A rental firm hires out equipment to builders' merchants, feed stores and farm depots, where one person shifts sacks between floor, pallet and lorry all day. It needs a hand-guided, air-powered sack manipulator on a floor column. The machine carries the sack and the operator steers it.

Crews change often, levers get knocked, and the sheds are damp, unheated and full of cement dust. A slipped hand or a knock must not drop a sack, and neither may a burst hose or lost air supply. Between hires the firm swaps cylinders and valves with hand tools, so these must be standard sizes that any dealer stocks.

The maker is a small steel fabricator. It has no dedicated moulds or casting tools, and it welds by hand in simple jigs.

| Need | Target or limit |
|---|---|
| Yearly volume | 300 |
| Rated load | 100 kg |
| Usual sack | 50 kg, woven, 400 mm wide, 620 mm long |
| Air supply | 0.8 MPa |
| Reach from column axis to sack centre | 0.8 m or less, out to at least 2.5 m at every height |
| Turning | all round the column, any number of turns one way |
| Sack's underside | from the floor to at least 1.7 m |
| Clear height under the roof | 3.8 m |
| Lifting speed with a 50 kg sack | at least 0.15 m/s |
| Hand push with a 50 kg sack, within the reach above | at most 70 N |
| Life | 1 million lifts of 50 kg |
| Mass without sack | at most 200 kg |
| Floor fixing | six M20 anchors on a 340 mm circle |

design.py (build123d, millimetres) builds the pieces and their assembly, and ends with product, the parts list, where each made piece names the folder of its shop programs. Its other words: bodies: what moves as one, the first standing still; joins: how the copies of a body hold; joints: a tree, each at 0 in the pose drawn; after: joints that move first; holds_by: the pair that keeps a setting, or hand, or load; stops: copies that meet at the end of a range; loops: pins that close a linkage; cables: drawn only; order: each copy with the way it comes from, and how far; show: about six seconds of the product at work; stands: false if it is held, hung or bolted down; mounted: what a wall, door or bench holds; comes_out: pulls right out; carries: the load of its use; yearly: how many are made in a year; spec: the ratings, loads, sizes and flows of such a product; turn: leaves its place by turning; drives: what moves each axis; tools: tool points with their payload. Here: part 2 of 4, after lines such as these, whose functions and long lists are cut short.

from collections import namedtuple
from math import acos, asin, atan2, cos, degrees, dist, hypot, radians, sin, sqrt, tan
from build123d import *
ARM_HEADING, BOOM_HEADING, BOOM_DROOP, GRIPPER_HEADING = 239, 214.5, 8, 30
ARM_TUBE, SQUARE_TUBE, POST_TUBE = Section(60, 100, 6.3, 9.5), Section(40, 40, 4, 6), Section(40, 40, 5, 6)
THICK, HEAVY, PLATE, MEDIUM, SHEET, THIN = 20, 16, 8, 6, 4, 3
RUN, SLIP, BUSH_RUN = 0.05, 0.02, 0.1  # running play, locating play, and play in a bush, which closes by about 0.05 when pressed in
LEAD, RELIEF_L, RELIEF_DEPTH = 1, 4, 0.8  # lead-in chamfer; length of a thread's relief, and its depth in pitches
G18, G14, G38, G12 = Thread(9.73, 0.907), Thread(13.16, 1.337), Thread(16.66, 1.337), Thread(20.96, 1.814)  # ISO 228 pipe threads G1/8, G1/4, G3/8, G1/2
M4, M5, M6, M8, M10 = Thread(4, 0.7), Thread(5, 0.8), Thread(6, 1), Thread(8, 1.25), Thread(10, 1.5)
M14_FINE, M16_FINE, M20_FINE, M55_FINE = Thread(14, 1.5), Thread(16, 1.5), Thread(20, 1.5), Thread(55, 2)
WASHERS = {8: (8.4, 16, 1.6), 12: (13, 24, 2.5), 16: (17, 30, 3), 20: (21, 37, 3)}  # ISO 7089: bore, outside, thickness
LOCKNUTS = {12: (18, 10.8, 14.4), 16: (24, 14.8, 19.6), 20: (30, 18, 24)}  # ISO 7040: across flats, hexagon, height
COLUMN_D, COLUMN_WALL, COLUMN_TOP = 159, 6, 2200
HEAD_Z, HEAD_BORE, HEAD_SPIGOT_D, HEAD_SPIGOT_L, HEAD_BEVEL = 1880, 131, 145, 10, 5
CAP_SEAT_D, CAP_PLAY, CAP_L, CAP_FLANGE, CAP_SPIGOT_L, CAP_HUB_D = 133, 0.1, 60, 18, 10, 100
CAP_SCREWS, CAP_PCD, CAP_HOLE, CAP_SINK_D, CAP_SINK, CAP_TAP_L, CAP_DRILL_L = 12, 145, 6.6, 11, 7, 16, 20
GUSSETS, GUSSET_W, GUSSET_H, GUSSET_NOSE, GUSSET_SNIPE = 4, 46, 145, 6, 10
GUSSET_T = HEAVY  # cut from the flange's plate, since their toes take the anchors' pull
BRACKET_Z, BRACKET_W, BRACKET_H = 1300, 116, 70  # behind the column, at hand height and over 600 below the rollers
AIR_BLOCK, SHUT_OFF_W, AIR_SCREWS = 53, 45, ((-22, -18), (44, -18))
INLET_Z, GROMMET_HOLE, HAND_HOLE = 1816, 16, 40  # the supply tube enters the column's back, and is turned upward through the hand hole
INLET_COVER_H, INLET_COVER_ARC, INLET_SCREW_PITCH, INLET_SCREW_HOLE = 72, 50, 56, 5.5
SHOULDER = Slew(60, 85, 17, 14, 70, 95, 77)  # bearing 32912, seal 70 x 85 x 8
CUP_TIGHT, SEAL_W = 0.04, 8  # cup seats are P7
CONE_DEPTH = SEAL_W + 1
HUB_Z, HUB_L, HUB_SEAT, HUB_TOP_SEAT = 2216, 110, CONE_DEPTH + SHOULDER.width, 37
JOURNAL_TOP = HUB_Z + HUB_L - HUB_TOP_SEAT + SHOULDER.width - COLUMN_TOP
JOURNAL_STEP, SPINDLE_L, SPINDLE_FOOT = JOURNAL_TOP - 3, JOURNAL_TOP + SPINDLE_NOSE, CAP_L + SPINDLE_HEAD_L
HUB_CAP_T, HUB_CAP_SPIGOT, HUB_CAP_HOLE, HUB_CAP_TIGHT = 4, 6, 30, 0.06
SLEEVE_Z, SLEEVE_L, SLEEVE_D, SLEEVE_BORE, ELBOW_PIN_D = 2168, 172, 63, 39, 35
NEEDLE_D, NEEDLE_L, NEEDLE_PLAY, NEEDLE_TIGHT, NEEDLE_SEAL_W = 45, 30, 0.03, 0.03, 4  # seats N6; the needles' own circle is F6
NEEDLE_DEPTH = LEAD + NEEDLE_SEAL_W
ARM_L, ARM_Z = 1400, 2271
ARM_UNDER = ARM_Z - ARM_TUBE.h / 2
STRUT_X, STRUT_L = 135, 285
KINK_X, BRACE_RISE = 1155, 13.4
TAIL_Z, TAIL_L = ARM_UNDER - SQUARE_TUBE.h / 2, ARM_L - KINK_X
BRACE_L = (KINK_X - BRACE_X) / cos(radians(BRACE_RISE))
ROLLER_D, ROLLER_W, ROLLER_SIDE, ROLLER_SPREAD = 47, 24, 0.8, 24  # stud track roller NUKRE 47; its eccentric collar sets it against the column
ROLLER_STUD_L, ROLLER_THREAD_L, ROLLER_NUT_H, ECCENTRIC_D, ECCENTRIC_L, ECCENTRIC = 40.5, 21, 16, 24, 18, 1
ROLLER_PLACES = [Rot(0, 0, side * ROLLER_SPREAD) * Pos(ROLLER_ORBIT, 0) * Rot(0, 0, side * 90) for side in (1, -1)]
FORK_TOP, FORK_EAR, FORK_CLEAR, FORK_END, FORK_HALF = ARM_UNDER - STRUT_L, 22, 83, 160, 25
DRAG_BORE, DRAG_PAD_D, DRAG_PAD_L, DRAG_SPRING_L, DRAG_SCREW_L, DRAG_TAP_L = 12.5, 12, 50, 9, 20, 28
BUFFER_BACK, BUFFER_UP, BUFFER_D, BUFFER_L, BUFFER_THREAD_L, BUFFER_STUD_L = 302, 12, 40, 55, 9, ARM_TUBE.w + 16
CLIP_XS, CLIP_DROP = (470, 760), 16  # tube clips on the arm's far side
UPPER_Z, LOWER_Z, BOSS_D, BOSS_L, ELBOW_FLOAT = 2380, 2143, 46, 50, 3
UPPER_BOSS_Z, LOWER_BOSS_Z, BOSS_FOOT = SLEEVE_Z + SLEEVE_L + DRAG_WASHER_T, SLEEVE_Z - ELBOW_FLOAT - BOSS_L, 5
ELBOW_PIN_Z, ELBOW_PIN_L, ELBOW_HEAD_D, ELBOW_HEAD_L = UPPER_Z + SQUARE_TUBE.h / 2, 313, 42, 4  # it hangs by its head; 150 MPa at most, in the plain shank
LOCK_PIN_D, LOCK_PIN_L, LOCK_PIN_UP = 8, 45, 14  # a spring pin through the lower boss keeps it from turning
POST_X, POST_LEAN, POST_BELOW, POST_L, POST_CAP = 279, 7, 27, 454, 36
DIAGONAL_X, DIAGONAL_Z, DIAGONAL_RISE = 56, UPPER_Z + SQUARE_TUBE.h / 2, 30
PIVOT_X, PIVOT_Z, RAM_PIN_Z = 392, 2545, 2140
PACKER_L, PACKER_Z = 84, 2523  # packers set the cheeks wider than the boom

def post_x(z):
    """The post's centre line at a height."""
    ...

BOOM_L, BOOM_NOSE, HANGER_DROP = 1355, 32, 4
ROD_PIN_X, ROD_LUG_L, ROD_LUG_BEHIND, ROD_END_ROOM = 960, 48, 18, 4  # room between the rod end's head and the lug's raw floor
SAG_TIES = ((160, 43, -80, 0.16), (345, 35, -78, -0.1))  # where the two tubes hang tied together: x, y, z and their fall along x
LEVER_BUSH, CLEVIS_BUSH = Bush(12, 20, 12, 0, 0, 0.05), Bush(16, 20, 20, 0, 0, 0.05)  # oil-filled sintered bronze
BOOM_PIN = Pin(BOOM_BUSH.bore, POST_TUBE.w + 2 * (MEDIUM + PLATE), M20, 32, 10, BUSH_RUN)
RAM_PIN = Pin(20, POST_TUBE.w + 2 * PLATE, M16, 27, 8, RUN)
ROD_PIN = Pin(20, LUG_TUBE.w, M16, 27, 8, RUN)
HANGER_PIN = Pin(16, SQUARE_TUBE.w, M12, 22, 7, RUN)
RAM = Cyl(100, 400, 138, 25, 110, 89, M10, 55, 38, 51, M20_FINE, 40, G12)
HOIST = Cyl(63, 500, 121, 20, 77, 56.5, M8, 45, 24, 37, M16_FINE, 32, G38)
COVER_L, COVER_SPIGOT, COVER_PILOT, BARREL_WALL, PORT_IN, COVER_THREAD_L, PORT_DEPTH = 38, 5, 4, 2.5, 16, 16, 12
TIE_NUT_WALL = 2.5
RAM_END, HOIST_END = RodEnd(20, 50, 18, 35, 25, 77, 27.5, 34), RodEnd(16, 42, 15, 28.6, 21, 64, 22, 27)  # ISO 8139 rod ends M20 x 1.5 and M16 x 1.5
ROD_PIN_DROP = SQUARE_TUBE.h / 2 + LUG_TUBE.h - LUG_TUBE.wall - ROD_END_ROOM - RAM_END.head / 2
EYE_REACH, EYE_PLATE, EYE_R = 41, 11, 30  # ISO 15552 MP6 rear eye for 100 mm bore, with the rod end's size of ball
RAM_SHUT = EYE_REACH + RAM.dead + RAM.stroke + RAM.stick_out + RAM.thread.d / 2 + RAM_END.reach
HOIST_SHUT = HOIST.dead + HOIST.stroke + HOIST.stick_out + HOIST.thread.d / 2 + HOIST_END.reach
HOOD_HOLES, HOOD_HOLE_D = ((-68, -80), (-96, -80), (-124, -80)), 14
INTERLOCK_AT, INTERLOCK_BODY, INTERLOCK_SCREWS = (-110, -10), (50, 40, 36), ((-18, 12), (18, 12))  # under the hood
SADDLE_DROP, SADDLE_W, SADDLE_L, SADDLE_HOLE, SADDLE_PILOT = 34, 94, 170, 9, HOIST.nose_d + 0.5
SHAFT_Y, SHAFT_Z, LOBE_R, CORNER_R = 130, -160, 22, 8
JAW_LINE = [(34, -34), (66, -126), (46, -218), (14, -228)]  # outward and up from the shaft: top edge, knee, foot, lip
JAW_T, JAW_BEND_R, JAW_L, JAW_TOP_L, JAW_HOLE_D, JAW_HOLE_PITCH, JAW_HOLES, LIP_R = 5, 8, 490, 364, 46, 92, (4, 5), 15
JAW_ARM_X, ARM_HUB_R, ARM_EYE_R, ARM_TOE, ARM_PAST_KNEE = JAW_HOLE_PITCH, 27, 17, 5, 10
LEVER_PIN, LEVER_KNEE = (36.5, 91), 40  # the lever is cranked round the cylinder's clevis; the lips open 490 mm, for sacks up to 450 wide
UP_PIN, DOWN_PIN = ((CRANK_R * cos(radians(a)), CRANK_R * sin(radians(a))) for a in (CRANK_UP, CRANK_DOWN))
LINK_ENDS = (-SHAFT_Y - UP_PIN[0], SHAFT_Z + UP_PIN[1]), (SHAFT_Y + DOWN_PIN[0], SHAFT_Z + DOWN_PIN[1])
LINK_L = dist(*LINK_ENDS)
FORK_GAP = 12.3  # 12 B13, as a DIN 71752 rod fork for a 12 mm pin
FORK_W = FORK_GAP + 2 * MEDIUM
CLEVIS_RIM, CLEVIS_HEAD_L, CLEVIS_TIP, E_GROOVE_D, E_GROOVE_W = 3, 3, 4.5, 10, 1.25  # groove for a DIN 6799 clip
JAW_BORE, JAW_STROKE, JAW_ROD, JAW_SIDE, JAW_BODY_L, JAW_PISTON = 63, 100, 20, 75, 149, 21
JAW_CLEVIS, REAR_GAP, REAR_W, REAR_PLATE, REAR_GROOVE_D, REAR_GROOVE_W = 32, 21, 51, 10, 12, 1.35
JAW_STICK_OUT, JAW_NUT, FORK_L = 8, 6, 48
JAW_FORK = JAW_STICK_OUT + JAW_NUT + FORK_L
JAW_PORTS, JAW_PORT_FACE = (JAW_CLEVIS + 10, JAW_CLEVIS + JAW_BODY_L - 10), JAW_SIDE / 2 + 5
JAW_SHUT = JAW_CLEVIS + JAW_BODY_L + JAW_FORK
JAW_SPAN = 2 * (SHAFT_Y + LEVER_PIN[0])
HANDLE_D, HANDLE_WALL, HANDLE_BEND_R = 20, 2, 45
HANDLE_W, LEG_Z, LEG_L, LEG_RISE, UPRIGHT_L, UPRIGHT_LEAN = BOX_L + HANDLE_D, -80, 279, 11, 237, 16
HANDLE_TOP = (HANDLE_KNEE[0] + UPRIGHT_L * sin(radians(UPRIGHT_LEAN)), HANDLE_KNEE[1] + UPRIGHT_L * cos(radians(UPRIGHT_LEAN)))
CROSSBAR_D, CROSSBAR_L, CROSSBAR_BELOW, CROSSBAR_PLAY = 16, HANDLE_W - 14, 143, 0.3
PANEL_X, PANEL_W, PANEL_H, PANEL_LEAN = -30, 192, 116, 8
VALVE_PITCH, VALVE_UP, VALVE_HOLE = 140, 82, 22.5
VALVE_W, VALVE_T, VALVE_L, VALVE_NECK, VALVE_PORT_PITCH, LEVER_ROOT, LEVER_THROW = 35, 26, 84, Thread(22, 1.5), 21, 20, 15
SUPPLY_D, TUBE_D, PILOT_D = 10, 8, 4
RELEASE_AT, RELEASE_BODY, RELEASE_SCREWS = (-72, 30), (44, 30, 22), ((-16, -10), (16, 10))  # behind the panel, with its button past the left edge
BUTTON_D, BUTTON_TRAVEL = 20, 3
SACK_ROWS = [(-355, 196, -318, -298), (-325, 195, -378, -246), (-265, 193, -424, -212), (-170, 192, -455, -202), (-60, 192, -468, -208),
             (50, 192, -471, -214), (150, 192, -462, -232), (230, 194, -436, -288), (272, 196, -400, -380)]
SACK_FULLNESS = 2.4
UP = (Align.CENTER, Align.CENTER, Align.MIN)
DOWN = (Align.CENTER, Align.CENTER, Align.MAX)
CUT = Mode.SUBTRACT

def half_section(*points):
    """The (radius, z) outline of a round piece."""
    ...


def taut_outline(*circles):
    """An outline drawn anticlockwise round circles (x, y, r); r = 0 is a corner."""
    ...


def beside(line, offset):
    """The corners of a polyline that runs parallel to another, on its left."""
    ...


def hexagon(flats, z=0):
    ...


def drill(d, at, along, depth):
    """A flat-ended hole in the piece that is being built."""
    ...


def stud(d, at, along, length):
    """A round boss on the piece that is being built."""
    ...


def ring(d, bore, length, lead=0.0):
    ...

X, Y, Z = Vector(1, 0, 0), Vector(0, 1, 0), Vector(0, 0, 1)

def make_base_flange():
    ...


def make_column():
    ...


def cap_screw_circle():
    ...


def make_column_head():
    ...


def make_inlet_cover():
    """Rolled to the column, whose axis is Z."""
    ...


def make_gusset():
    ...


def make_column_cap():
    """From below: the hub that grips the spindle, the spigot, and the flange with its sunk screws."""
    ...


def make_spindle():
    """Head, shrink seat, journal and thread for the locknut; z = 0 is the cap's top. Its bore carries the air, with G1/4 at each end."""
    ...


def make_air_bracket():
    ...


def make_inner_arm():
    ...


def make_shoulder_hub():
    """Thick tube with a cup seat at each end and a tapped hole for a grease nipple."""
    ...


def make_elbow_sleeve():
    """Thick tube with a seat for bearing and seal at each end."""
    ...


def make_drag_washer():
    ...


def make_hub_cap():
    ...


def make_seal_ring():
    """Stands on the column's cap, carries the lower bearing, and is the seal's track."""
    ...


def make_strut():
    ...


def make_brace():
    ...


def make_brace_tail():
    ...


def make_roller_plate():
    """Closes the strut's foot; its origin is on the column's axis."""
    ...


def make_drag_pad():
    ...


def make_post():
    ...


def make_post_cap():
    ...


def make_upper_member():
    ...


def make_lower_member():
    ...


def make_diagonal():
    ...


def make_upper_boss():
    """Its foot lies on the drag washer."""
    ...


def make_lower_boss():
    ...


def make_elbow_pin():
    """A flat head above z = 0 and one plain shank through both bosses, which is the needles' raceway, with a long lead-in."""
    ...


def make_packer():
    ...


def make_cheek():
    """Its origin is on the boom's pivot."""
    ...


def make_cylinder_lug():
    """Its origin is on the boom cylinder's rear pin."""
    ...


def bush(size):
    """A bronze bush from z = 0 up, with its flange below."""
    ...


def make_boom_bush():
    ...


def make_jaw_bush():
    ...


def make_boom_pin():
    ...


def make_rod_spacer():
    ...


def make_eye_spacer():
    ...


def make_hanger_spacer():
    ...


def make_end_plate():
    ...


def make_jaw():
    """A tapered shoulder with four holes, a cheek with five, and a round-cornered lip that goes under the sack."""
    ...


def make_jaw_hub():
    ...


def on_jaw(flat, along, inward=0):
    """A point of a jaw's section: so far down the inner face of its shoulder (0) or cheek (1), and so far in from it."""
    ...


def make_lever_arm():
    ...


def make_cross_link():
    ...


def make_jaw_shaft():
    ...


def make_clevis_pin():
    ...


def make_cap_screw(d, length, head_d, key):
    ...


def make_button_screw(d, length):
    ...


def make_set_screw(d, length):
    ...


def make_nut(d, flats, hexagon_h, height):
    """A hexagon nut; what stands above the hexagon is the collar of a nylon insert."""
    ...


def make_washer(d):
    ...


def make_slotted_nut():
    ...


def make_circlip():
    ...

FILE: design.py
def make_e_clip(groove_d, d, t):
    throat = 0.42 * groove_d
    with BuildPart() as part:
        with BuildSketch():
            Circle(d / 2)
            Circle(groove_d / 2, mode=CUT)
            Polygon((0, -throat), (throat, -throat), (0.55 * d, -groove_d / 2), (0.55 * d, groove_d / 2), (throat, throat), (0, throat), align=None, mode=CUT)
        extrude(amount=t)
    return part.part


def make_spring_pin():
    with BuildPart() as part:
        Cylinder(LOCK_PIN_D / 2, LOCK_PIN_L)
        chamfer(part.edges().filter_by(GeomType.CIRCLE), 0.5)
        Hole(LOCK_PIN_D / 2 - 1.5)
        with Locations((LOCK_PIN_D / 2, 0, 0)):
            Box(LOCK_PIN_D / 2, 0.8, LOCK_PIN_L, mode=CUT)
    return part.part


def make_grease_nipple():
    """The flush kind, with a funnel."""
    with BuildPart() as part:
        extrude(hexagon(7), 3)
        Cylinder(M6.d / 2, 6, align=DOWN)
        revolve(half_section((0, 1), (1, 1), (3, 3), (0, 3)), Axis.Z, mode=CUT)
    return part.part


def make_buffer_stud():
    with BuildPart() as part:
        Cylinder(M8.d / 2, BUFFER_STUD_L, align=DOWN)
        chamfer(part.edges().filter_by(GeomType.CIRCLE), 0.6)
    return part.part


# ================================================================ bought: bearings and seals
def make_bearing_cone(joint):
    """Inner ring with its rollers and cage; the back face is on z = 0."""
    bore, rim, w = joint.bore / 2, joint.d / 2, joint.width
    with BuildPart() as part:
        revolve(half_section((bore + 1, 0), (bore + 7, 0), (bore + 7, 2), (rim - 1.7, 2), (rim - 1.7, 4), (rim - 5.3, w - 2), (bore + 4, w - 1.5), (bore + 4, w), (bore, w), (bore, 1)), Axis.Z)
    return part.part


def make_bearing_cup(joint):
    rim, w = joint.d / 2, joint.width
    with BuildPart() as part:
        revolve(half_section((rim - 1.65, w - joint.cup_w), (rim, w - joint.cup_w), (rim, w - 1), (rim - 1, w), (rim - 5.85, w)), Axis.Z)
    return part.part


def make_shaft_seal(joint):
    """Its closed face is on z = 0; the lip is drawn into the shaft."""
    lip, rim = joint.seal_bore / 2 - 0.2, joint.d / 2
    with BuildPart() as part:
        revolve(half_section((lip + 1, 0), (rim, 0), (rim, SEAL_W), (rim - 1.5, SEAL_W), (rim - 1.5, 2), (lip + 2.8, 2), (lip + 2.8, 7), (lip + 1, 7), (lip, 5.5), (lip + 1, 3)), Axis.Z)
    return part.part


def make_needle_bearing():
    """The outer ring with its two ribs, and between them the needles as one band."""
    rim, rib, needles = NEEDLE_D / 2, ELBOW_PIN_D / 2 + 1, (ELBOW_PIN_D + NEEDLE_PLAY) / 2
    foot = [(needles, 4), (rib, 3), (rib, 0), (rim - LEAD / 2, 0), (rim, LEAD / 2)]
    with BuildPart() as part:
        revolve(half_section(*foot, *[(r, NEEDLE_L - z) for r, z in foot[::-1]]), Axis.Z)
    return part.part


def make_needle_seal():
    """Its closed face is on z = 0; the lip is drawn into the pin, and the steel-backed rim has DIN 3760's press allowance."""
    lip, rim, w = ELBOW_PIN_D / 2 - 0.4, (NEEDLE_D + 0.3) / 2, NEEDLE_SEAL_W
    with BuildPart() as part:
        revolve(half_section((lip + 1.4, 0), (rim, 0), (rim, w), (rim - 1.5, w), (rim - 1.5, 1.5), (lip + 2.2, 1.5), (lip + 1.5, w - 0.5), (lip, w - 0.5), (lip, w - 2)), Axis.Z)
    return part.part


def make_roller_stud():
    """The head stands on z = 0; the collar under it is set off along X."""
    top, stem = ROLLER_W + 2 * ROLLER_SIDE, M20_FINE.d / 2
    with BuildPart() as part:
        revolve(half_section((0, -ROLLER_STUD_L), (stem, -ROLLER_STUD_L), (stem, 0), (16, 0), (16, 3), (13.5, 3), (13.5, top - 3), (16, top - 3), (16, top), (0, top)), Axis.Z)
        stud(ECCENTRIC_D - SLIP, (ECCENTRIC, 0, 0), -Z, ECCENTRIC_L)
        extrude(hexagon(10, top), -8, mode=CUT)
    return part.part


def make_roller_tyre():
    foot = [(13.5 + RUN, 3 + RUN), (16.2, 3 + RUN), (16.2, ROLLER_SIDE), (ROLLER_D / 2 - 1, ROLLER_SIDE), (ROLLER_D / 2, ROLLER_SIDE + 1)]
    with BuildPart() as part:
        revolve(half_section(*foot, *[(r, ROLLER_W + 2 * ROLLER_SIDE - z) for r, z in foot[::-1]]), Axis.Z)
    return part.part


def make_buffer():
    """Rubber on a tapped steel foot."""
    with BuildPart() as part:
        Cylinder(BUFFER_D / 2, BUFFER_L, align=UP)
        drill(M8.d, (0, 0, 0), Z, BUFFER_THREAD_L)
    return part.part


def make_grommet(bore, hole, wall):
    """Its groove lies from z = 0 to the wall's thickness."""
    with BuildPart() as part:
        revolve(half_section((bore / 2, -2), (hole / 2, -2), (hole / 2 + 1, 0), (hole / 2, 0), (hole / 2, wall), (hole / 2 + 2.5, wall), (hole / 2 + 1, wall + 2), (bore / 2, wall + 2)), Axis.Z)
    return part.part


def make_tube_plug():
    """Its ribs point down and are drawn into the handle's bore."""
    rib, head = HANDLE_D / 2 - HANDLE_WALL + 0.02, HANDLE_D / 2 - 0.2
    with BuildPart() as part:
        ribs = [(r, -start - run) for start in (2, 5.5, 9) for r, run in ((rib - 1.5, 0), (rib, 0), (rib, 1), (rib - 1.5, 2.5))]
        revolve(half_section((0, 4), (head - 2, 3.5), (head, 2), (head, 0), (rib - 1.5, 0), *ribs, (0, ribs[-1][1])), Axis.Z)
    return part.part


def make_rod_end(end, cyl):
    """The housing: the ball's centre is the origin, its bore lies along Y, the tapped shank points down."""
    with BuildPart() as part:
        stud(end.head, (0, -end.width / 2, 0), Y, end.width)
        revolve(half_section((0, -end.reach), (end.collar / 2, -end.reach), (end.collar / 2, 8 - end.reach), (end.shank / 2, 10 - end.reach),
                             (end.shank / 2, -end.head / 2 - 3), (end.width / 2 - 1, 3 - end.head / 2), (0, 3 - end.head / 2)), Axis.Z)
        Sphere((end.ball + RUN) / 2, mode=CUT)
        drill(cyl.thread.d, (0, 0, -end.reach), Z, cyl.thread_l - 4)
    return part.part


def make_rod_end_ball(end):
    """Its bore lies along Z."""
    with BuildPart() as part:
        Sphere(end.ball / 2)
        Box(2 * end.ball, 2 * end.ball, end.ball_w, mode=Mode.INTERSECT)
        Hole(end.bore / 2)
    return part.part


# ================================================================ bought: cylinders, along Z from the rear face, ports toward -Y
def bolt_square(cyl):
    return [(x * cyl.bolts / 2, y * cyl.bolts / 2) for x in (1, -1) for y in (1, -1)]


def make_cover(cyl, front):
    """A die-cast end cover: outer face on z = 0, spigot for the barrel on top. The front one has the nose that guides the rod, the rear one a pilot."""
    with BuildPart() as part:
        with BuildSketch():
            RectangleRounded(cyl.side, cyl.side, (cyl.side - cyl.bolts) / 2)
        extrude(amount=COVER_L)
        with Locations(*[(side * cyl.side / 2, 0, 0) for side in (1, -1)]):
            Box(6, cyl.bolts - 2.4 * cyl.screw.d, COVER_L - 8, align=UP, mode=CUT)
        Cylinder(cyl.bore / 2, COVER_L + COVER_SPIGOT, align=UP)
        drill(cyl.rod + 12, (0, 0, COVER_L + COVER_SPIGOT), -Z, COVER_L + COVER_SPIGOT - 10)
        if front:
            revolve(half_section((0, 0), (0, -cyl.nose_l), (cyl.nose_d / 2 - 6, -cyl.nose_l), (cyl.nose_d / 2, -4), (cyl.nose_d / 2, 0)), Axis.Z)
            Hole((cyl.rod + RUN) / 2)
            drill(cyl.rod + 6, (0, 0, -cyl.nose_l), Z, 1.5)  # wiper
        else:
            Cylinder(cyl.nose_d / 2, COVER_PILOT, align=DOWN)
        drill(8, (0.7 * cyl.port.d + 4, -cyl.side / 2, COVER_L - 9), Y, 3)  # cushion screw, sunk beside the port
        stud(5, (0.7 * cyl.port.d + 4, 0.5 - cyl.side / 2, COVER_L - 9), Y, 3)
        drill(cyl.port.d, (0, -cyl.side / 2, PORT_IN), Y, PORT_DEPTH)
        drill(8, (0, -cyl.side / 2, PORT_IN), Y, cyl.side / 2)
        for x, y in bolt_square(cyl):
            drill(cyl.screw.d + 2 * TIE_NUT_WALL * front, (x, y, 0), Z, COVER_THREAD_L)
            drill(cyl.screw.d + 0.5 * front, (x, y, COVER_L), -Z, COVER_L if front else COVER_THREAD_L)
    return part.part


def make_barrel(cyl):
    return ring(cyl.bore + 2 * BARREL_WALL, cyl.bore, cyl.stroke + cyl.dead - 2 * COVER_L)


def tie_rod_length(cyl):
    """From its thread in the rear cover to just under the socket of its sleeve nut."""
    return cyl.stroke + cyl.dead - (COVER_L - COVER_THREAD_L) - cyl.screw.d / 2 - 1


def make_tie_rod(cyl):
    with BuildPart() as part:
        Cylinder(cyl.screw.d / 2, tie_rod_length(cyl), align=UP)
    return part.part


def make_tie_nut(cyl):
    """A tie rod's sleeve nut, sunk in the front cover; its hexagon socket is on z = 0."""
    with BuildPart() as part:
        add(ring(cyl.screw.d + 2 * TIE_NUT_WALL, cyl.screw.d, COVER_THREAD_L, LEAD / 2))
        extrude(hexagon(cyl.screw.d + 0.2), cyl.screw.d / 2, mode=CUT)
    return part.part


def piston_length(cyl):
    return cyl.dead - 2 * (COVER_L + COVER_SPIGOT)


def make_piston(cyl):
    rim, middle = cyl.bore / 2 - RUN, piston_length(cyl) / 2
    with BuildPart() as part:
        revolve(half_section((cyl.thread.d / 2, 0), (rim, 0), (rim, middle - 3), (rim - 4, middle - 3), (rim - 4, middle + 3), (rim, middle + 3), (rim, 2 * middle), (cyl.thread.d / 2, 2 * middle)), Axis.Z)
    return part.part


def make_piston_seal(cyl):
    """Drawn into the barrel's wall."""
    root, middle = cyl.bore / 2 - RUN - 4, piston_length(cyl) / 2
    with BuildPart() as part:
        revolve(half_section((root, middle - 2.6), (root + 3, middle - 2.6), (cyl.bore / 2 + 0.5, middle - 1), (cyl.bore / 2 + 0.5, middle + 1), (root + 3, middle + 2.6), (root, middle + 2.6)), Axis.Z)
    return part.part


def rod_shoulder(cyl):
    """From the piston's rear face to the start of the rod's thread."""
    return piston_length(cyl) + cyl.stroke + COVER_SPIGOT + COVER_L + cyl.stick_out


def make_piston_rod(cyl):
    seat, top = piston_length(cyl), rod_shoulder(cyl)
    with BuildPart() as part:
        revolve(half_section((0, 0), (cyl.thread.d / 2, 0), (cyl.thread.d / 2, seat), (cyl.rod / 2, seat), (cyl.rod / 2, top), (cyl.thread.d / 2, top),
                             (cyl.thread.d / 2, top + cyl.thread_l), (0, top + cyl.thread_l)), Axis.Z)
        with Locations(*[(side * cyl.rod / 2, 0, top) for side in (1, -1)]):
            Box(3, cyl.rod, 8, align=DOWN, mode=CUT)
    return part.part


def make_rear_eye():
    """The boom cylinder's pivot mount; the pin's axis is Y."""
    with BuildPart() as part:
        with BuildSketch(Plane.XY.offset(EYE_REACH)):
            RectangleRounded(RAM.side, RAM.side, (RAM.side - RAM.bolts) / 2)
            with Locations(*bolt_square(RAM)):
                Circle(5.5, mode=CUT)
        extrude(amount=-EYE_PLATE)
        extrude(Plane.XZ * taut_outline((0, 0, EYE_R), (EYE_R, EYE_REACH - EYE_PLATE + 1, 0), (-EYE_R, EYE_REACH - EYE_PLATE + 1, 0)), RAM_END.width / 2, both=True)
        Sphere((RAM_END.ball + RUN) / 2, mode=CUT)
        drill(RAM.nose_d + 2 * RUN, (0, 0, EYE_REACH), -Z, COVER_PILOT + 0.5)
    return part.part


def fork(pin_d, gap, width, root, throat):
    """Two ears round the Y axis, on the piece that is being built; they grow from z = root, and the gap reaches throat from the pin."""
    way = 1 if root > 0 else -1
    extrude(Plane.XZ * taut_outline((0, 0, pin_d), (pin_d * way, root, 0), (-pin_d * way, root, 0)), width / 2, both=True)
    Box(3 * pin_d, gap, 2 * throat, mode=CUT)
    drill(pin_d, (0, -width, 0), Y, 2 * width)


def make_jaw_cylinder():
    """The body with its rear clevis; the origin is on the clevis pin."""
    wall, throat = (JAW_BODY_L - JAW_STROKE - JAW_PISTON) / 2, JAW_CLEVIS - REAR_PLATE
    with BuildPart() as part:
        with BuildSketch(Plane.XY.offset(throat)):
            RectangleRounded(JAW_SIDE, JAW_SIDE, 12)
        extrude(amount=REAR_PLATE + JAW_BODY_L)
        fork(CLEVIS_BUSH.bore, REAR_GAP, REAR_W, throat, throat)
        drill(JAW_BORE, (0, 0, JAW_CLEVIS + wall), Z, JAW_STROKE + JAW_PISTON)
        drill(JAW_ROD + RUN, (0, 0, JAW_CLEVIS + JAW_BODY_L), -Z, wall)
        for z in JAW_PORTS:
            stud(16, (0, -JAW_PORT_FACE, z), Y, 6)
            drill(G18.d, (0, -JAW_PORT_FACE, z), Y, 10)
    return part.part


def make_jaw_rod():
    """Piston, rod and fork; the origin is on the fork's pin."""
    piston = -JAW_FORK - (JAW_BODY_L + JAW_STROKE + JAW_PISTON) / 2
    with BuildPart() as part:
        stud(JAW_BORE - RUN, (0, 0, piston), Z, JAW_PISTON)
        stud(JAW_ROD, (0, 0, piston), Z, -piston - FORK_L - JAW_NUT)
        extrude(hexagon(19, -FORK_L), -JAW_NUT)
        fork(LEVER_BUSH.bore, FORK_GAP, FORK_W, -FORK_L, FORK_L / 2)
    return part.part


# ================================================================ bought: valves and fittings; a fitting's thread points down from z = 0
FITTING_THREAD_L, SOCKET_L, ELBOW_UP, ELBOW_OUT, STRAIGHT_L = 8, 12, 18, 24, 32
PILOT_OUT, PILOT_SOCKET, TEE_UP, BANJO_UPS, CHECK_TOP, BLEED_L = 18, 10, 15, (32, 44), 38, 30
THROTTLE_L, THROTTLE_BRANCH = 42, 25
VALVE_PORTS = {name: (side, -VALVE_L / 2 + steps * VALVE_PORT_PITCH) for name, side, steps in (("P", -1, 0), ("R", -1, 1), ("S", -1, -1), ("A", 1, 0.5), ("B", 1, -0.5))}


def make_valve_body():
    """Behind the panel, which lies on z = 0; the lever rocks about X in the neck."""
    with BuildPart() as part:
        Box(VALVE_W, VALVE_T, VALVE_L, align=DOWN)
        fillet(part.edges().filter_by(Axis.Z), 2)
        Cylinder(VALVE_NECK.d / 2, LEVER_ROOT + 12, align=UP)
        drill(2 * (12 * tan(radians(LEVER_THROW)) + 3 / cos(radians(LEVER_THROW))), (0, 0, LEVER_ROOT), Z, 12)
        with Locations((0, 0, LEVER_ROOT)):
            Sphere(8 + RUN, mode=CUT)
        for side, z in VALVE_PORTS.values():
            drill(G14.d, (side * VALVE_W / 2, 0, z), -X * side, 10)
    return part.part


def make_valve_lever():
    with BuildPart() as part:
        Sphere(8)
        revolve(half_section((0, 0), (3, 0), (3, 30), (5, 32), (8, 66), (6, 72), (0, 73)), Axis.Z)
    return part.part


def make_elbow_fitting(thread, tube, knob=0):
    """A swivelling push-in elbow with its socket toward +X; a valve in it has a knob on top."""
    with BuildPart() as part:
        Cylinder(thread.d / 2, FITTING_THREAD_L, align=DOWN)
        extrude(hexagon(max(round(thread.d + 3), 16)), 7)
        Cylinder(tube / 2 + 4, ELBOW_UP + tube / 2 + 4, align=UP)
        stud(tube + 7, (0, 0, ELBOW_UP), X, ELBOW_OUT)
        if knob:
            stud(10, (0, 0, ELBOW_UP), Z, knob)
        drill(tube, (ELBOW_OUT, 0, ELBOW_UP), -X, SOCKET_L)
        drill(5, (ELBOW_OUT, 0, ELBOW_UP), -X, ELBOW_OUT + 1)
        drill(6, (0, 0, -FITTING_THREAD_L), Z, FITTING_THREAD_L + ELBOW_UP + 3)
    return part.part


def pilot_socket(at, along):
    """A push-in socket for the thin tube, on the piece that is being built."""
    stud(PILOT_D + 5, at, along, PILOT_OUT)
    drill(PILOT_D, Vector(at) + along * PILOT_OUT, -along, PILOT_SOCKET)
    drill(2.5, at, along, PILOT_OUT)


def make_run_tee():
    """A straight fitting with a thin branch toward +X."""
    with BuildPart() as part:
        Cylinder(G18.d / 2, FITTING_THREAD_L, align=DOWN)
        extrude(hexagon(16), 8)
        Cylinder(7, STRAIGHT_L, align=UP)
        pilot_socket((0, 0, TEE_UP), X)
        Hole(3)
        drill(TUBE_D, (0, 0, STRAIGHT_L), -Z, SOCKET_L)
    return part.part


def make_banjo():
    """An elbow with two thin branches above it, toward -X."""
    with BuildPart() as part:
        add(make_elbow_fitting(G14, TUBE_D))
        stud(15, (0, 0, ELBOW_UP + 4), Z, BANJO_UPS[-1] - ELBOW_UP + 3)
        for z in BANJO_UPS:
            pilot_socket((0, 0, z), -X)
        drill(6, (0, 0, 0), Z, BANJO_UPS[-1] + 3)
    return part.part


def make_lift_throttle():
    """A straight fitting with its needle toward -X, and a thin branch toward +X on the tube's side of the needle."""
    with BuildPart() as part:
        Cylinder(G14.d / 2, FITTING_THREAD_L, align=DOWN)
        extrude(hexagon(16), 8)
        Cylinder(7, THROTTLE_L, align=UP)
        stud(10, (0, 0, TEE_UP), -X, 20)
        pilot_socket((0, 0, THROTTLE_BRANCH), X)
        Hole(3)
        drill(TUBE_D, (0, 0, THROTTLE_L), -Z, SOCKET_L)
    return part.part


def make_pilot_check():
    """An elbow with the pilot's socket on top."""
    with BuildPart() as part:
        add(make_elbow_fitting(G18, TUBE_D, CHECK_TOP - ELBOW_UP))
        drill(PILOT_D, (0, 0, CHECK_TOP), -Z, PILOT_SOCKET)
    return part.part


def make_bleed_valve():
    """Its stem plugs into a thin socket."""
    with BuildPart() as part:
        Cylinder(PILOT_D / 2, PILOT_SOCKET, align=DOWN)
        Cylinder(PILOT_D / 2 + 3, BLEED_L, align=UP)
        Hole(0.4)
        drill(PILOT_D, (0, 0, BLEED_L), -Z, PILOT_SOCKET)
    return part.part


INTERLOCK_SOCKETS = {"in": ((14, -30, -28), -Y, TUBE_D), "pilot": ((-14, -30, -28), -Y, PILOT_D), "out": ((4, -6, -46), -Z, TUBE_D)}


def make_interlock():
    """Hangs under z = 0; the knob behind it sets its switching pressure."""
    with BuildPart() as part:
        Box(*INTERLOCK_BODY, align=DOWN)
        fillet(part.edges().filter_by(Axis.Z), 2)
        stud(18, (0, INTERLOCK_BODY[1] / 2, -INTERLOCK_BODY[2] / 2), Y, 22)
        for mouth, out, d in INTERLOCK_SOCKETS.values():
            stud(d + 6, mouth, -out, SOCKET_L)
            drill(d, mouth, -out, SOCKET_L)
        with Locations(*INTERLOCK_SCREWS):
            Hole(2.25)
    return part.part


RELEASE_SOCKETS = {"in": ((RELEASE_BODY[0] / 2 + SOCKET_L, 0, RELEASE_BODY[2] / 2), X, TUBE_D), "out": ((0, 0, RELEASE_BODY[2] + SOCKET_L), Z, TUBE_D)}
BUTTON_AT, BUTTON_STEM_D, BUTTON_COLLAR_D, BUTTON_COLLAR_L, BUTTON_GUIDE_L = (-RELEASE_BODY[0] / 2, 0, RELEASE_BODY[2] / 2), 6, 10, 3, 6


def make_release_valve():
    """Stands on z = 0; its plunger is guided in a neck toward -X."""
    with BuildPart() as part:
        Box(*RELEASE_BODY, align=UP)
        fillet(part.edges().filter_by(Axis.Z), 2)
        stud(14, BUTTON_AT, -X, BUTTON_GUIDE_L)
        drill(BUTTON_STEM_D + RUN, BUTTON_AT, -X, BUTTON_GUIDE_L)
        drill(BUTTON_COLLAR_D + RUN, BUTTON_AT, X, BUTTON_COLLAR_L + BUTTON_TRAVEL)
        for mouth, out, d in RELEASE_SOCKETS.values():
            stud(d + 6, mouth, -out, SOCKET_L)
            drill(d, mouth, -out, SOCKET_L)
        with Locations(*RELEASE_SCREWS):
            Hole(2.25)
    return part.part


def make_release_button():
    """Collar, stem and head; it is pressed toward -Z."""
    collar, shank, head, under = BUTTON_COLLAR_D / 2, BUTTON_STEM_D / 2, BUTTON_D / 2, BUTTON_GUIDE_L + BUTTON_TRAVEL + 1
    with BuildPart() as part:
        revolve(half_section((0, -BUTTON_COLLAR_L), (collar, -BUTTON_COLLAR_L), (collar, 0), (shank, 0), (shank, under), (head, under), (head, under + 6), (0, under + 6)), Axis.Z)
        fillet(part.edges().filter_by(GeomType.CIRCLE).sort_by(Axis.Z)[-1], 3)
    return part.part


def make_silencer(thread, needle=0):
    with BuildPart() as part:
        if needle:
            Cylinder(3, needle, align=UP)
        extrude(hexagon(round(thread.d + 2)), 4)
        revolve(half_section((0, -FITTING_THREAD_L), (thread.d / 2, -FITTING_THREAD_L), (thread.d / 2, 4), (thread.d / 2 - 2, 8), (0, 8)), Axis.Z)
    return part.part


def make_plug():
    with BuildPart() as part:
        extrude(hexagon(15), 5)
        Cylinder(G14.d / 2, FITTING_THREAD_L, align=DOWN)
    return part.part


Y_STEM, Y_ARM, Y_SPREAD = 22, 20, 7


def make_y_fitting(stem_tube):
    """One socket on top, two below."""
    with BuildPart() as part:
        Cylinder(stem_tube / 2 + 3.5, Y_STEM, align=UP)
        with BuildSketch():
            SlotCenterToCenter(2 * Y_SPREAD, TUBE_D + 7)
        extrude(amount=-Y_ARM)
        drill(stem_tube, (0, 0, Y_STEM), -Z, SOCKET_L)
        for side in (1, -1):
            drill(TUBE_D, (side * Y_SPREAD, 0, -Y_ARM), Z, SOCKET_L)
    return part.part


UNION_THREAD_L, UNION_HEX, UNION_D, UNION_L, INLET_L, SUPPLY_BORE = 10, 5, 22, 32, 22, 8.5


def make_union_stem():
    with BuildPart() as part:
        Cylinder(G14.d / 2, UNION_THREAD_L, align=DOWN)
        extrude(hexagon(17), UNION_HEX)
        Cylinder(6, UNION_HEX + 12, align=UP)
        Hole(SUPPLY_BORE / 2)
    return part.part


def make_union_head():
    with BuildPart() as part:
        revolve(half_section((6 + RUN, UNION_HEX + RUN), (UNION_D / 2, UNION_HEX + RUN), (UNION_D / 2, UNION_L - 12), (8.5, UNION_L - 10), (8.5, UNION_L), (SUPPLY_D / 2, UNION_L),
                             (SUPPLY_D / 2, UNION_L - SOCKET_L), (SUPPLY_BORE / 2, UNION_L - SOCKET_L), (SUPPLY_BORE / 2, UNION_HEX + 12 + RUN), (6 + RUN, UNION_HEX + 12 + RUN)), Axis.Z)
    return part.part


def make_inlet_fitting():
    """A straight push-in fitting for the supply tube."""
    with BuildPart() as part:
        Cylinder(G14.d / 2, FITTING_THREAD_L, align=DOWN)
        extrude(hexagon(17), 8)
        Cylinder(SUPPLY_D / 2 + 3, INLET_L, align=UP)
        Hole(SUPPLY_BORE / 2)
        drill(SUPPLY_D, (0, 0, INLET_L), -Z, SOCKET_L)
    return part.part


def make_air_set():
    """Inlet plug with its non-return valve, lockable shut-off, and filter-regulator with knob and gauge; its back is on y = 0."""
    middle = AIR_BLOCK / 2
    with BuildPart() as part:
        with Locations(((AIR_BLOCK - SHUT_OFF_W) / 2, middle, 0)):
            Box(AIR_BLOCK + SHUT_OFF_W, AIR_BLOCK, AIR_BLOCK)
        fillet(part.edges().filter_by(Axis.Z), 3)
        stud(44, (middle, middle, 0), Z, 45)
        stud(36, (middle, middle, 0), Z, 72)
        stud(30, (-SHUT_OFF_W / 2, middle, 0), Z, 40)
        with Locations((-SHUT_OFF_W / 2, middle, 40)):
            Box(8, 40, 14, align=UP)
        stud(12, (middle, AIR_BLOCK, 6), Y, 8)
        stud(40, (middle, AIR_BLOCK + 8, 6), Y, 20)
        stud(17, (-SHUT_OFF_W, middle, 0), -X, 7)
        stud(11, (-SHUT_OFF_W, middle, 0), -X, 24)
        drill(7, (-SHUT_OFF_W - 24, middle, 0), X, 30)
        drill(G14.d, (AIR_BLOCK, middle, 0), -X, 10)
        for x, z in AIR_SCREWS:
            drill(5.5, (x, 0, z), Y, AIR_BLOCK)
    return part.part


def make_filter_bowl():
    with BuildPart() as part:
        revolve(half_section((22, 0), (22, -70), (14, -84), (5, -86), (5, -98), (0, -98), (0, -83), (13, -81), (19.5, -69), (19.5, 0)), Axis.Z)
    return part.part


def make_tube_clip():
    """A P-clip: its tab lies on z = 0 round the screw, its eye holds the supply tube along X."""
    with BuildPart() as part:
        with Locations((0, CLIP_DROP / 2 - 3, 0)):
            Box(12, CLIP_DROP + 6, 1.6, align=UP)
        stud(SUPPLY_D + 4, (-6, CLIP_DROP, SUPPLY_D / 2 + 2), X, 12)
        drill(SUPPLY_D, (-6, CLIP_DROP, SUPPLY_D / 2 + 2), X, 12)
        drill(4.3, (0, 0, 0), Z, 2)
    return part.part


RED_AT, BLUE_AT = (SQUARE_TUBE.w / 2 + SUPPLY_D / 2, -4), (SQUARE_TUBE.w / 2 + TUBE_D / 2, -13.5)  # the tubes on the boom's near side


def make_cable_tie():
    """Round the boom and both tubes; the boom's axis is Z."""
    y, z, r = SQUARE_TUBE.w / 2 - SQUARE_TUBE.r, SQUARE_TUBE.h / 2 - SQUARE_TUBE.r, SQUARE_TUBE.r
    held = [(y, z, r), (-y, z, r), (-y, -z, r), (y, -z, r), (*BLUE_AT, TUBE_D / 2), (*RED_AT, SUPPLY_D / 2)]
    with BuildPart() as part:
        with BuildSketch():
            add(taut_outline(*[(a, b, c + 1.4) for a, b, c in held]))
            with Locations((y - 4, -SQUARE_TUBE.h / 2 - 4)):
                Rectangle(9, 7)
            add(taut_outline(*held), mode=CUT)
        extrude(amount=3.8, both=True)
    return part.part


TUBE_PAIR = (SUPPLY_D + TUBE_D) / 2 + 0.5


def make_tube_tie():
    """Round the red tube, on the Z axis, and the blue one below it; it is drawn into both."""
    held = [(0, 0, SUPPLY_D / 2 - 0.3), (0, -TUBE_PAIR, TUBE_D / 2 - 0.3)]
    with BuildPart() as part:
        with BuildSketch():
            add(taut_outline(*[(a, b, c + 1.2) for a, b, c in held]))
            with Locations((0, -TUBE_PAIR - TUBE_D / 2 - 2)):
                Rectangle(6, 4)
            add(taut_outline(*held), mode=CUT)
        extrude(amount=2.4, both=True)
    return part.part


def make_sack():
    """A filled pillow, pressed in where the jaws and their arms hold it."""
    inner, outer = beside(JAW_LINE, -JAW_T / 2), beside(JAW_LINE, JAW_T / 2)
    pressed = [(y + SHAFT_Y, z + SHAFT_Z) for y, z in (*inner, outer[-1], (120, outer[-1][1] - 4), (120, inner[0][1]))]
    creased = [(-ARM_HUB_R - 2, 0), on_jaw(1, ARM_PAST_KNEE + 2, ARM_TOE + 2), on_jaw(1, ARM_PAST_KNEE + 2, -JAW_T), on_jaw(0, 0, -JAW_T)]
    with BuildPart() as part:
        for x, half, bottom, top in SACK_ROWS:
            with BuildSketch(Plane.YZ.offset(x)):
                with BuildLine():
                    turns = [radians(a) for a in range(0, 360, 15)]
                    full = [(abs(cos(a)) ** SACK_FULLNESS + abs(sin(a)) ** SACK_FULLNESS) ** (-1 / SACK_FULLNESS) for a in turns]
                    Spline(*[(half * f * cos(a), (top + bottom + (top - bottom) * f * sin(a)) / 2) for a, f in zip(turns, full)], periodic=True)
                make_face()
        loft()
        with BuildSketch(Plane.YZ):
            Polygon(*pressed, align=None)
            mirror(about=Plane.YZ)
        extrude(amount=JAW_L / 2 + 2, both=True, mode=CUT)
        for side in (1, -1):
            with BuildSketch(Plane.YZ.offset(side * JAW_ARM_X)):
                with Locations((SHAFT_Y, SHAFT_Z)):
                    Polygon(*creased, align=None)
                mirror(about=Plane.YZ)
            extrude(amount=PLATE / 2 + 1, both=True, mode=CUT)
    return part.part


# ================================================================ where things stand
FLIP, TO_X, TO_Y, TO_MINUS_Y = Rot(180, 0, 0), Plane.YZ.location, Rot(-90, 0, 0), Rot(90, 0, 0)
SIDES = (1, -1)
WORLD = Location()
ARM = Rot(0, 0, ARM_HEADING)
FRAME = ARM * Pos(ARM_L, 0, 0) * Rot(0, 0, BOOM_HEADING - ARM_HEADING)
BOOM = FRAME * Pos(PIVOT_X, 0, PIVOT_Z) * Rot(0, BOOM_DROOP, 0)
POST = FRAME * Pos(POST_X, 0, LOWER_Z) * Rot(0, POST_LEAN - 90, 0)
HANGER = Pos((BOOM * Pos(BOOM_L, 0, -HANGER_DROP)).position) * Rot(0, 0, BOOM_HEADING)
GRIPPER = Pos(HANGER.position) * Pos(0, 0, SADDLE_DROP - HOIST_SHUT) * Rot(0, 0, GRIPPER_HEADING)

# The boom cylinder closes a triangle with the frame and the boom.
PIVOT_TO_RAM, PIVOT_TO_ROD = PIVOT_Z - RAM_PIN_Z, hypot(ROD_PIN_X, ROD_PIN_DROP)
CORNER = 90 - BOOM_DROOP - degrees(atan2(ROD_PIN_DROP, ROD_PIN_X))

def ram_span(corner):
    return sqrt(PIVOT_TO_RAM**2 + PIVOT_TO_ROD**2 - 2 * PIVOT_TO_RAM * PIVOT_TO_ROD * cos(radians(corner)))


def ram_corner(span):
    return degrees(acos((PIVOT_TO_RAM**2 + PIVOT_TO_ROD**2 - span**2) / (2 * PIVOT_TO_RAM * PIVOT_TO_ROD)))


def ram_slope(corner):
    return degrees(atan2(PIVOT_TO_RAM - PIVOT_TO_ROD * cos(radians(corner)), PIVOT_TO_ROD * sin(radians(corner))))


RAM_SPAN = ram_span(CORNER)
RAM_OUT = RAM_SPAN - RAM_SHUT
RAM_LEVER = PIVOT_TO_RAM * PIVOT_TO_ROD * sin(radians(CORNER)) / RAM_SPAN
BOOM_RANGE = [ram_corner(span) - CORNER for span in (RAM_SHUT, RAM_SHUT + RAM.stroke)]
RAM_AT = FRAME * Pos(PIVOT_X, 0, RAM_PIN_Z) * Rot(0, 90 - ram_slope(CORNER), 0)
RAM_REAR, HOIST_REAR = RAM_AT * Pos(0, 0, EYE_REACH), GRIPPER * Pos(0, 0, -SADDLE_DROP)
RAM_FRONT, HOIST_FRONT = (rear * Pos(0, 0, cyl.dead + cyl.stroke) * Rot(0, 180, 0) for rear, cyl in ((RAM_REAR, RAM), (HOIST_REAR, HOIST)))
RAM_PISTON = RAM_REAR * Pos(0, 0, COVER_L + COVER_SPIGOT + RAM_OUT)
HOIST_PISTON = HANGER * Pos(0, 0, COVER_L + COVER_SPIGOT - HOIST_SHUT)

# The shoulder's lower and upper bearing, with their back faces outward.
SHOULDER_CONES = [ARM * Pos(0, 0, HUB_Z + CONE_DEPTH), ARM * Pos(0, 0, COLUMN_TOP + JOURNAL_TOP) * FLIP]
SLEEVE_ENDS = [ARM * Pos(ARM_L, 0, SLEEVE_Z), ARM * Pos(ARM_L, 0, SLEEVE_Z + SLEEVE_L) * FLIP]
ROLLER_AT = [ARM * Pos(0, 0, FORK_TOP) * place for place in ROLLER_PLACES]
ROLLER_UNDER = [place * FLIP * Pos(0, 0, THICK) for place in ROLLER_AT]
BUFFERS = ARM * Pos(ARM_L - BUFFER_BACK, 0, ARM_Z + BUFFER_UP) * TO_Y
CLIPS = [ARM * Pos(x, -ARM_TUBE.w / 2, ARM_Z - CLIP_DROP) * TO_MINUS_Y for x in CLIP_XS]
UNION = Pos(0, 0, COLUMN_TOP + SPINDLE_L)
AIR_SET = Pos(0, COLUMN_D / 2 + MEDIUM, BRACKET_Z)
INLET = Pos(0, 0, COLUMN_TOP - SPINDLE_FOOT) * FLIP
INLET_COVER = Pos(0, 0, INLET_Z) * Rot(0, 0, 180)
DRAG = ARM * Pos(COLUMN_D / 2, 0, FORK_TOP - THICK / 2) * TO_X
SAG_TIES_AT = [BOOM * Plane(origin=(x, y, z), x_dir=Y, z_dir=(1, 0, -fall)).location for x, y, z, fall in SAG_TIES]

# Each pivot pin stands with its head toward the near side.
RAM_PIN_AT = FRAME * Pos(PIVOT_X, 0, RAM_PIN_Z) * TO_Y
ROD_PIN_AT, HANGER_PIN_AT = BOOM * Pos(ROD_PIN_X, 0, -ROD_PIN_DROP) * TO_Y, BOOM * Pos(BOOM_L, 0, -HANGER_DROP) * TO_Y
PINS = {"Boom pin-1": (BOOM * TO_Y, BOOM_PIN), "Cylinder pin-1": (RAM_PIN_AT, RAM_PIN), "Rod pin-1": (ROD_PIN_AT, ROD_PIN),
        "Hanger pin-1": (HANGER_PIN_AT, HANGER_PIN)}
HEADS = {name: middle * Pos(0, 0, pin.grip / 2) for name, (middle, pin) in PINS.items()}
WASHER_AT = {d: [middle * FLIP * Pos(0, 0, pin.grip / 2) for middle, pin in PINS.values() if pin.thread.d == d] for d in LOCKNUTS}

FRONT_JAW, REAR_JAW = GRIPPER * Pos(0, -SHAFT_Y, SHAFT_Z) * Rot(0, 0, 180), GRIPPER * Pos(0, SHAFT_Y, SHAFT_Z)
JAWS = [FRONT_JAW, REAR_JAW]
EYES = [FRONT_JAW * Pos(-JAW_ARM_X, *LEVER_PIN), REAR_JAW * Pos(JAW_ARM_X, *LEVER_PIN), FRONT_JAW * Pos(JAW_ARM_X, *UP_PIN), REAR_JAW * Pos(-JAW_ARM_X, *DOWN_PIN)]
SMALL_EYES = [EYES[0], *EYES[2:]]
CLEVIS_PINS = [eye * Rot(0, way * 90, 0) * Pos(0, 0, FORK_W / 2) for eye, way in zip(SMALL_EYES, (-1, 1, -1))]
REAR_PIN = EYES[1] * Rot(0, 90, 0) * Pos(0, 0, REAR_W / 2)
SHAFTS = [GRIPPER * Pos(SHEET / 2, side * SHAFT_Y, SHAFT_Z) * TO_X for side in (-1, 1)]
INTERLOCK = GRIPPER * Pos(*INTERLOCK_AT, -SHEET)
LINK = GRIPPER * Pos(-JAW_ARM_X, *LINK_ENDS[0]) * TO_X * Rot(0, 0, degrees(atan2(LINK_ENDS[1][1] - LINK_ENDS[0][1], LINK_ENDS[1][0] - LINK_ENDS[0][0])))
JAW_CYLINDER = GRIPPER * Plane(origin=(JAW_ARM_X, JAW_SPAN / 2, SHAFT_Z + LEVER_PIN[1]), x_dir=-Z, z_dir=-Y).location

HANDLE = GRIPPER * Pos(0, *HANDLE_TOP) * Rot(-UPRIGHT_LEAN, 0, 0) * Pos(0, 0, -CROSSBAR_BELOW)
HANDLE_ENDS = [GRIPPER * Pos(side * HANDLE_W / 2, 0, LEG_Z) * Rot(-90 - LEG_RISE, 0, 0) for side in SIDES]
PANEL = HANDLE * Pos(PANEL_X, 0, 0) * Rot(-PANEL_LEAN, 0, 0)
LIFT_VALVE, JAW_VALVE = (PANEL * Pos(side * VALVE_PITCH / 2, THIN / 2, VALVE_UP) * TO_MINUS_Y * Rot(0, 0, turn) for side, turn in ((-1, 0), (1, 180)))
RELEASE = PANEL * Pos(RELEASE_AT[0], THIN / 2, RELEASE_AT[1]) * TO_Y
BUTTON = RELEASE * Pos(*BUTTON_AT) * Rot(0, -90, 0)


def valve_port(valve, name, toward=Y):
    side, z = VALVE_PORTS[name]
    return valve * Plane(origin=(side * VALVE_W / 2, 0, z), x_dir=toward, z_dir=X * side).location


def cover_port(cover, cyl, toward=Z):
    return cover * Plane(origin=(0, -cyl.side / 2, PORT_IN), x_dir=toward, z_dir=-Y).location


SUPPLY_ELBOW = AIR_SET * Plane(origin=(AIR_BLOCK, AIR_BLOCK / 2, 0), x_dir=Z, z_dir=X).location
RAM_INLET, HOIST_INLET = cover_port(RAM_REAR, RAM, -Z), cover_port(HOIST_FRONT, HOIST)
LIFT_IN, LIFT_OUT, JAW_IN = valve_port(LIFT_VALVE, "P", -Y), valve_port(LIFT_VALVE, "A"), valve_port(JAW_VALVE, "P", -Z)
THROTTLES = [valve_port(JAW_VALVE, name) for name in "AB"]
JAW_SHUTS, JAW_OPENS = (JAW_CYLINDER * Plane(origin=(0, -JAW_PORT_FACE, z), x_dir=toward, z_dir=-Y).location for z, toward in zip(JAW_PORTS, (Z, X)))
BLEED = LIFT_IN * Pos(PILOT_OUT, 0, THROTTLE_BRANCH) * TO_X
SILENCERS = [valve_port(LIFT_VALVE, "S"), valve_port(JAW_VALVE, "R"), valve_port(JAW_VALVE, "S")]
RED_Y, BLUE_Y = GRIPPER * Pos(-215, -150, 272) * Rot(0, 12, 0), GRIPPER * Pos(-8, -74, 474) * Rot(0, 170, 0)
HOOD_GROMMETS = [GRIPPER * Pos(x, y, -SHEET) for x, y in HOOD_HOLES]
SACK = GRIPPER


def turned(point, angle):
    return point[0] * cos(radians(angle)) - point[1] * sin(radians(angle)), point[0] * sin(radians(angle)) + point[1] * cos(radians(angle))


def solve(error, low, high):
    """The root of a rising or falling function, by halving."""
    for _ in range(50):
        middle = (low + high) / 2
        low, high = (middle, high) if (error(middle) > 0) == (error(low) > 0) else (low, middle)
    return low


def across_jaws(front_pin, front, rear_pin, rear):
    """The distance between a pin on each jaw, with the jaws opened by these angles."""
    (y0, z0), (y1, z1) = turned(front_pin, front), turned(rear_pin, rear)
    return hypot(2 * SHAFT_Y + y0 + y1, z1 - z0)


def rear_jaw_angle(front):
    return solve(lambda rear: across_jaws(UP_PIN, front, DOWN_PIN, rear) - LINK_L, -20, 50)


JAW_RANGE = [solve(lambda a: across_jaws(LEVER_PIN, a, LEVER_PIN, rear_jaw_angle(a)) - span, -15, 40) for span in (JAW_SHUT + JAW_STROKE, JAW_SHUT)]


def elbow_swing():
    """From straight until the post meets a buffer's rim."""
    x, y = BUFFER_BACK - BUFFER_D / 2, ARM_TUBE.w / 2 + BUFFER_L
    return 180 - degrees(atan2(y, x) + asin(POST_TUBE.w / 2 / hypot(x, y)))


if __name__ == "__main__":
    gusset, packer, cheek, lug = make_gusset(), make_packer(), make_cheek(), make_cylinder_lug()
    shoulder_cone, shoulder_cup, eye_spacer, nipple = make_bearing_cone(SHOULDER), make_bearing_cup(SHOULDER), make_eye_spacer(), make_grease_nipple()
    needle_bearing, needle_seal, ram_nut, hoist_nut = make_needle_bearing(), make_needle_seal(), make_tie_nut(RAM), make_tie_nut(HOIST)
    m4x25, m4x40, m6x25, m5x10, tube_tie = make_cap_screw(4, 25, 7, 3), make_cap_screw(4, 40, 7, 3), make_cap_screw(6, 25, 10, 5), make_button_screw(5, 10), make_tube_tie()
    roller_stud, roller_tyre, roller_nut = make_roller_stud(), make_roller_tyre(), make_nut(20, 30, ROLLER_NUT_H, ROLLER_NUT_H)
    boom_bush, jaw_bush, lever_bush, rod_spacer, hanger_spacer = make_boom_bush(), make_jaw_bush(), bush(LEVER_BUSH), make_rod_spacer(), make_hanger_spacer()
    end_plate, jaw, jaw_hub, lever_arm, link, shaft, clevis_pin = make_end_plate(), make_jaw(), make_jaw_hub(), make_lever_arm(), make_cross_link(), make_jaw_shaft(), make_clevis_pin()
    washer, locknut = {d: make_washer(d) for d in WASHERS}, {d: make_nut(d, *size) for d, size in LOCKNUTS.items()}
    m4x6, m5x60, m8x20, m10x25 = make_button_screw(4, 6), make_cap_screw(5, 60, 8.5, 4), make_cap_screw(8, 20, 13, 6), make_cap_screw(10, 25, 16, 8)
    ram_tie, hoist_tie, circlip, e_clip, clip, tie = make_tie_rod(RAM), make_tie_rod(HOIST), make_circlip(), make_e_clip(E_GROOVE_D, 20, 1.2), make_tube_clip(), make_cable_tie()
    throttle, silencer = make_elbow_fitting(G14, TUBE_D, 20), make_silencer(G14)
    panel_nut, hood_grommet, tube_plug = make_nut(VALVE_NECK.d, 27, 6, 6), make_grommet(TUBE_D + 0.5, HOOD_HOLE_D, SHEET), make_tube_plug()
    assembly = Compound(children=[
        WORLD * make_base_flange(),  # Base flange-1
        Pos(0, 0, HEAVY) * make_column(),  # Column-1
        Pos(0, 0, HEAD_Z) * make_column_head(),  # Column head-1
        *[place * Pos(COLUMN_D / 2, GUSSET_T / 2, HEAVY) * TO_MINUS_Y * gusset for place in PolarLocations(0, GUSSETS)],  # Gusset
        Pos(0, 0, COLUMN_TOP - CAP_L) * make_column_cap(),  # Column cap-1
        Pos(0, 0, COLUMN_TOP) * make_spindle(),  # Spindle-1
        *[Pos(x, y, COLUMN_TOP - CAP_SINK) * m6x25 for x, y in cap_screw_circle()],  # Cap screw
        INLET * make_inlet_fitting(),  # Inlet fitting-1
        INLET_COVER * make_inlet_cover(),  # Inlet cover-1
        *[INLET_COVER * Pos(COLUMN_D / 2 + SHEET, 0, side * INLET_SCREW_PITCH / 2) * TO_X * m5x10 for side in SIDES],  # Cover screw
        AIR_SET * TO_MINUS_Y * make_air_bracket(),  # Air bracket-1
        AIR_SET * make_air_set(),  # Air set-1
        AIR_SET * Pos(AIR_BLOCK / 2, AIR_BLOCK / 2, -AIR_BLOCK / 2) * make_filter_bowl(),  # Filter bowl-1
        *[AIR_SET * Pos(x, AIR_BLOCK, z) * TO_Y * m5x60 for x, z in AIR_SCREWS],  # Air set screw
        SUPPLY_ELBOW * make_elbow_fitting(G14, SUPPLY_D),  # Supply elbow-1
        Pos(0, COLUMN_D / 2 - MEDIUM, INLET_Z) * TO_Y * make_grommet(SUPPLY_D + 0.5, GROMMET_HOLE, COLUMN_WALL),  # Column grommet-1
        *[place * shoulder_cone for place in SHOULDER_CONES],  # Shoulder bearing cone
        *[place * shoulder_cup for place in SHOULDER_CONES],  # Shoulder bearing cup
        ARM * Pos(0, 0, HUB_Z) * make_shaft_seal(SHOULDER),  # Shoulder seal-1
        Pos(0, 0, COLUMN_TOP) * make_seal_ring(),  # Seal ring-1
        Pos(0, 0, COLUMN_TOP + JOURNAL_TOP) * make_slotted_nut(),  # Spindle nut-1
        UNION * make_union_stem(),  # Union stem-1
        UNION * make_union_head(),  # Union head-1
        ARM * Pos(0, 0, ARM_Z) * make_inner_arm(),  # Inner arm-1
        ARM * Pos(0, 0, HUB_Z) * make_shoulder_hub(),  # Shoulder hub-1
        ARM * Pos(0, 0, HUB_Z + HUB_L) * make_hub_cap(),  # Hub cap-1
        ARM * Pos(0, 0, HUB_Z + HUB_L) * make_grommet(UNION_D - 0.6, HUB_CAP_HOLE, HUB_CAP_T),  # Cap grommet-1
        ARM * Pos(ARM_L, 0, SLEEVE_Z) * make_elbow_sleeve(),  # Elbow sleeve-1
        ARM * Pos(STRUT_X, 0, ARM_UNDER) * Rot(0, 90, 0) * make_strut(),  # Strut-1
        ARM * Pos(KINK_X, 0, TAIL_Z) * Rot(0, -BRACE_RISE, 0) * Pos(-BRACE_L, 0, 0) * make_brace(),  # Brace-1
        ARM * Pos(KINK_X, 0, TAIL_Z) * make_brace_tail(),  # Brace tail-1
        ARM * Pos(0, 0, FORK_TOP - THICK) * make_roller_plate(),  # Roller plate-1
        *[place * roller_stud for place in ROLLER_AT],  # Roller stud
        *[place * roller_tyre for place in ROLLER_AT],  # Roller tyre
        *[place * Pos(0, 0, WASHERS[20][2]) * roller_nut for place in ROLLER_UNDER],  # Roller nut
        DRAG * make_drag_pad(),  # Drag pad-1
        DRAG * Pos(0, 0, DRAG_PAD_L) * ring(12, 6.2, DRAG_SPRING_L),  # Drag spring-1
        DRAG * Pos(0, 0, DRAG_PAD_L + DRAG_SPRING_L + DRAG_SCREW_L) * make_set_screw(M14_FINE.d, DRAG_SCREW_L),  # Drag screw-1
        *[ARM * Pos(x, -d / 2, z) * TO_MINUS_Y * nipple for d, x, z in ((SHOULDER.housing, 0, HUB_Z + HUB_L / 2), (SLEEVE_D, ARM_L, SLEEVE_Z + SLEEVE_L / 2))],  # Grease nipple
        *[place * clip for place in CLIPS],  # Tube clip
        *[place * Pos(0, 0, 1.6) * m4x6 for place in CLIPS],  # Clip screw
        POST * Pos(-POST_BELOW, 0, 0) * make_post(),  # Post-1
        POST * Pos(POST_L - POST_BELOW, 0, 0) * TO_X * make_post_cap(),  # Post cap-1
        BUFFERS * Pos(0, 0, BUFFER_STUD_L / 2) * make_buffer_stud(),  # Buffer stud-1
        BUFFERS * Pos(0, 0, ARM_TUBE.w / 2) * make_buffer(),  # Near buffer-1
        BUFFERS * FLIP * Pos(0, 0, ARM_TUBE.w / 2) * make_buffer(),  # Far buffer-1
        FRAME * Pos(0, 0, UPPER_Z) * make_upper_member(),  # Upper member-1
        FRAME * Pos(0, 0, LOWER_Z) * make_lower_member(),  # Lower member-1
        FRAME * Pos(DIAGONAL_X, 0, DIAGONAL_Z) * Rot(0, -DIAGONAL_RISE, 0) * make_diagonal(),  # Diagonal-1
        FRAME * Pos(0, 0, UPPER_BOSS_Z) * make_upper_boss(),  # Upper boss-1
        FRAME * Pos(0, 0, LOWER_BOSS_Z) * make_lower_boss(),  # Lower boss-1
        FRAME * Pos(0, 0, ELBOW_PIN_Z) * make_elbow_pin(),  # Elbow pin-1
        FRAME * Pos(0, 0, LOWER_BOSS_Z + LOCK_PIN_UP) * TO_Y * make_spring_pin(),  # Lock pin-1
        *[place * Pos(0, 0, NEEDLE_DEPTH) * needle_bearing for place in SLEEVE_ENDS],  # Elbow bearing
        *[place * Pos(0, 0, LEAD) * needle_seal for place in SLEEVE_ENDS],  # Elbow seal
        ARM * Pos(ARM_L, 0, SLEEVE_Z + SLEEVE_L) * make_drag_washer(),  # Drag washer-1
        *[FRAME * Pos(post_x(PACKER_Z), (side * (SQUARE_TUBE.w + MEDIUM) + MEDIUM) / 2, PACKER_Z) * Rot(0, POST_LEAN - 90, 0) * TO_MINUS_Y * packer for side in SIDES],  # Packer
        *[FRAME * Pos(PIVOT_X, (side * (BOOM_PIN.grip - PLATE) + PLATE) / 2, PIVOT_Z) * TO_MINUS_Y * cheek for side in SIDES],  # Cheek
        *[FRAME * Pos(PIVOT_X, (side * (RAM_PIN.grip - PLATE) + PLATE) / 2, RAM_PIN_Z) * TO_MINUS_Y * lug for side in SIDES],  # Cylinder lug
        HEADS["Boom pin-1"] * make_boom_pin(),  # Boom pin-1
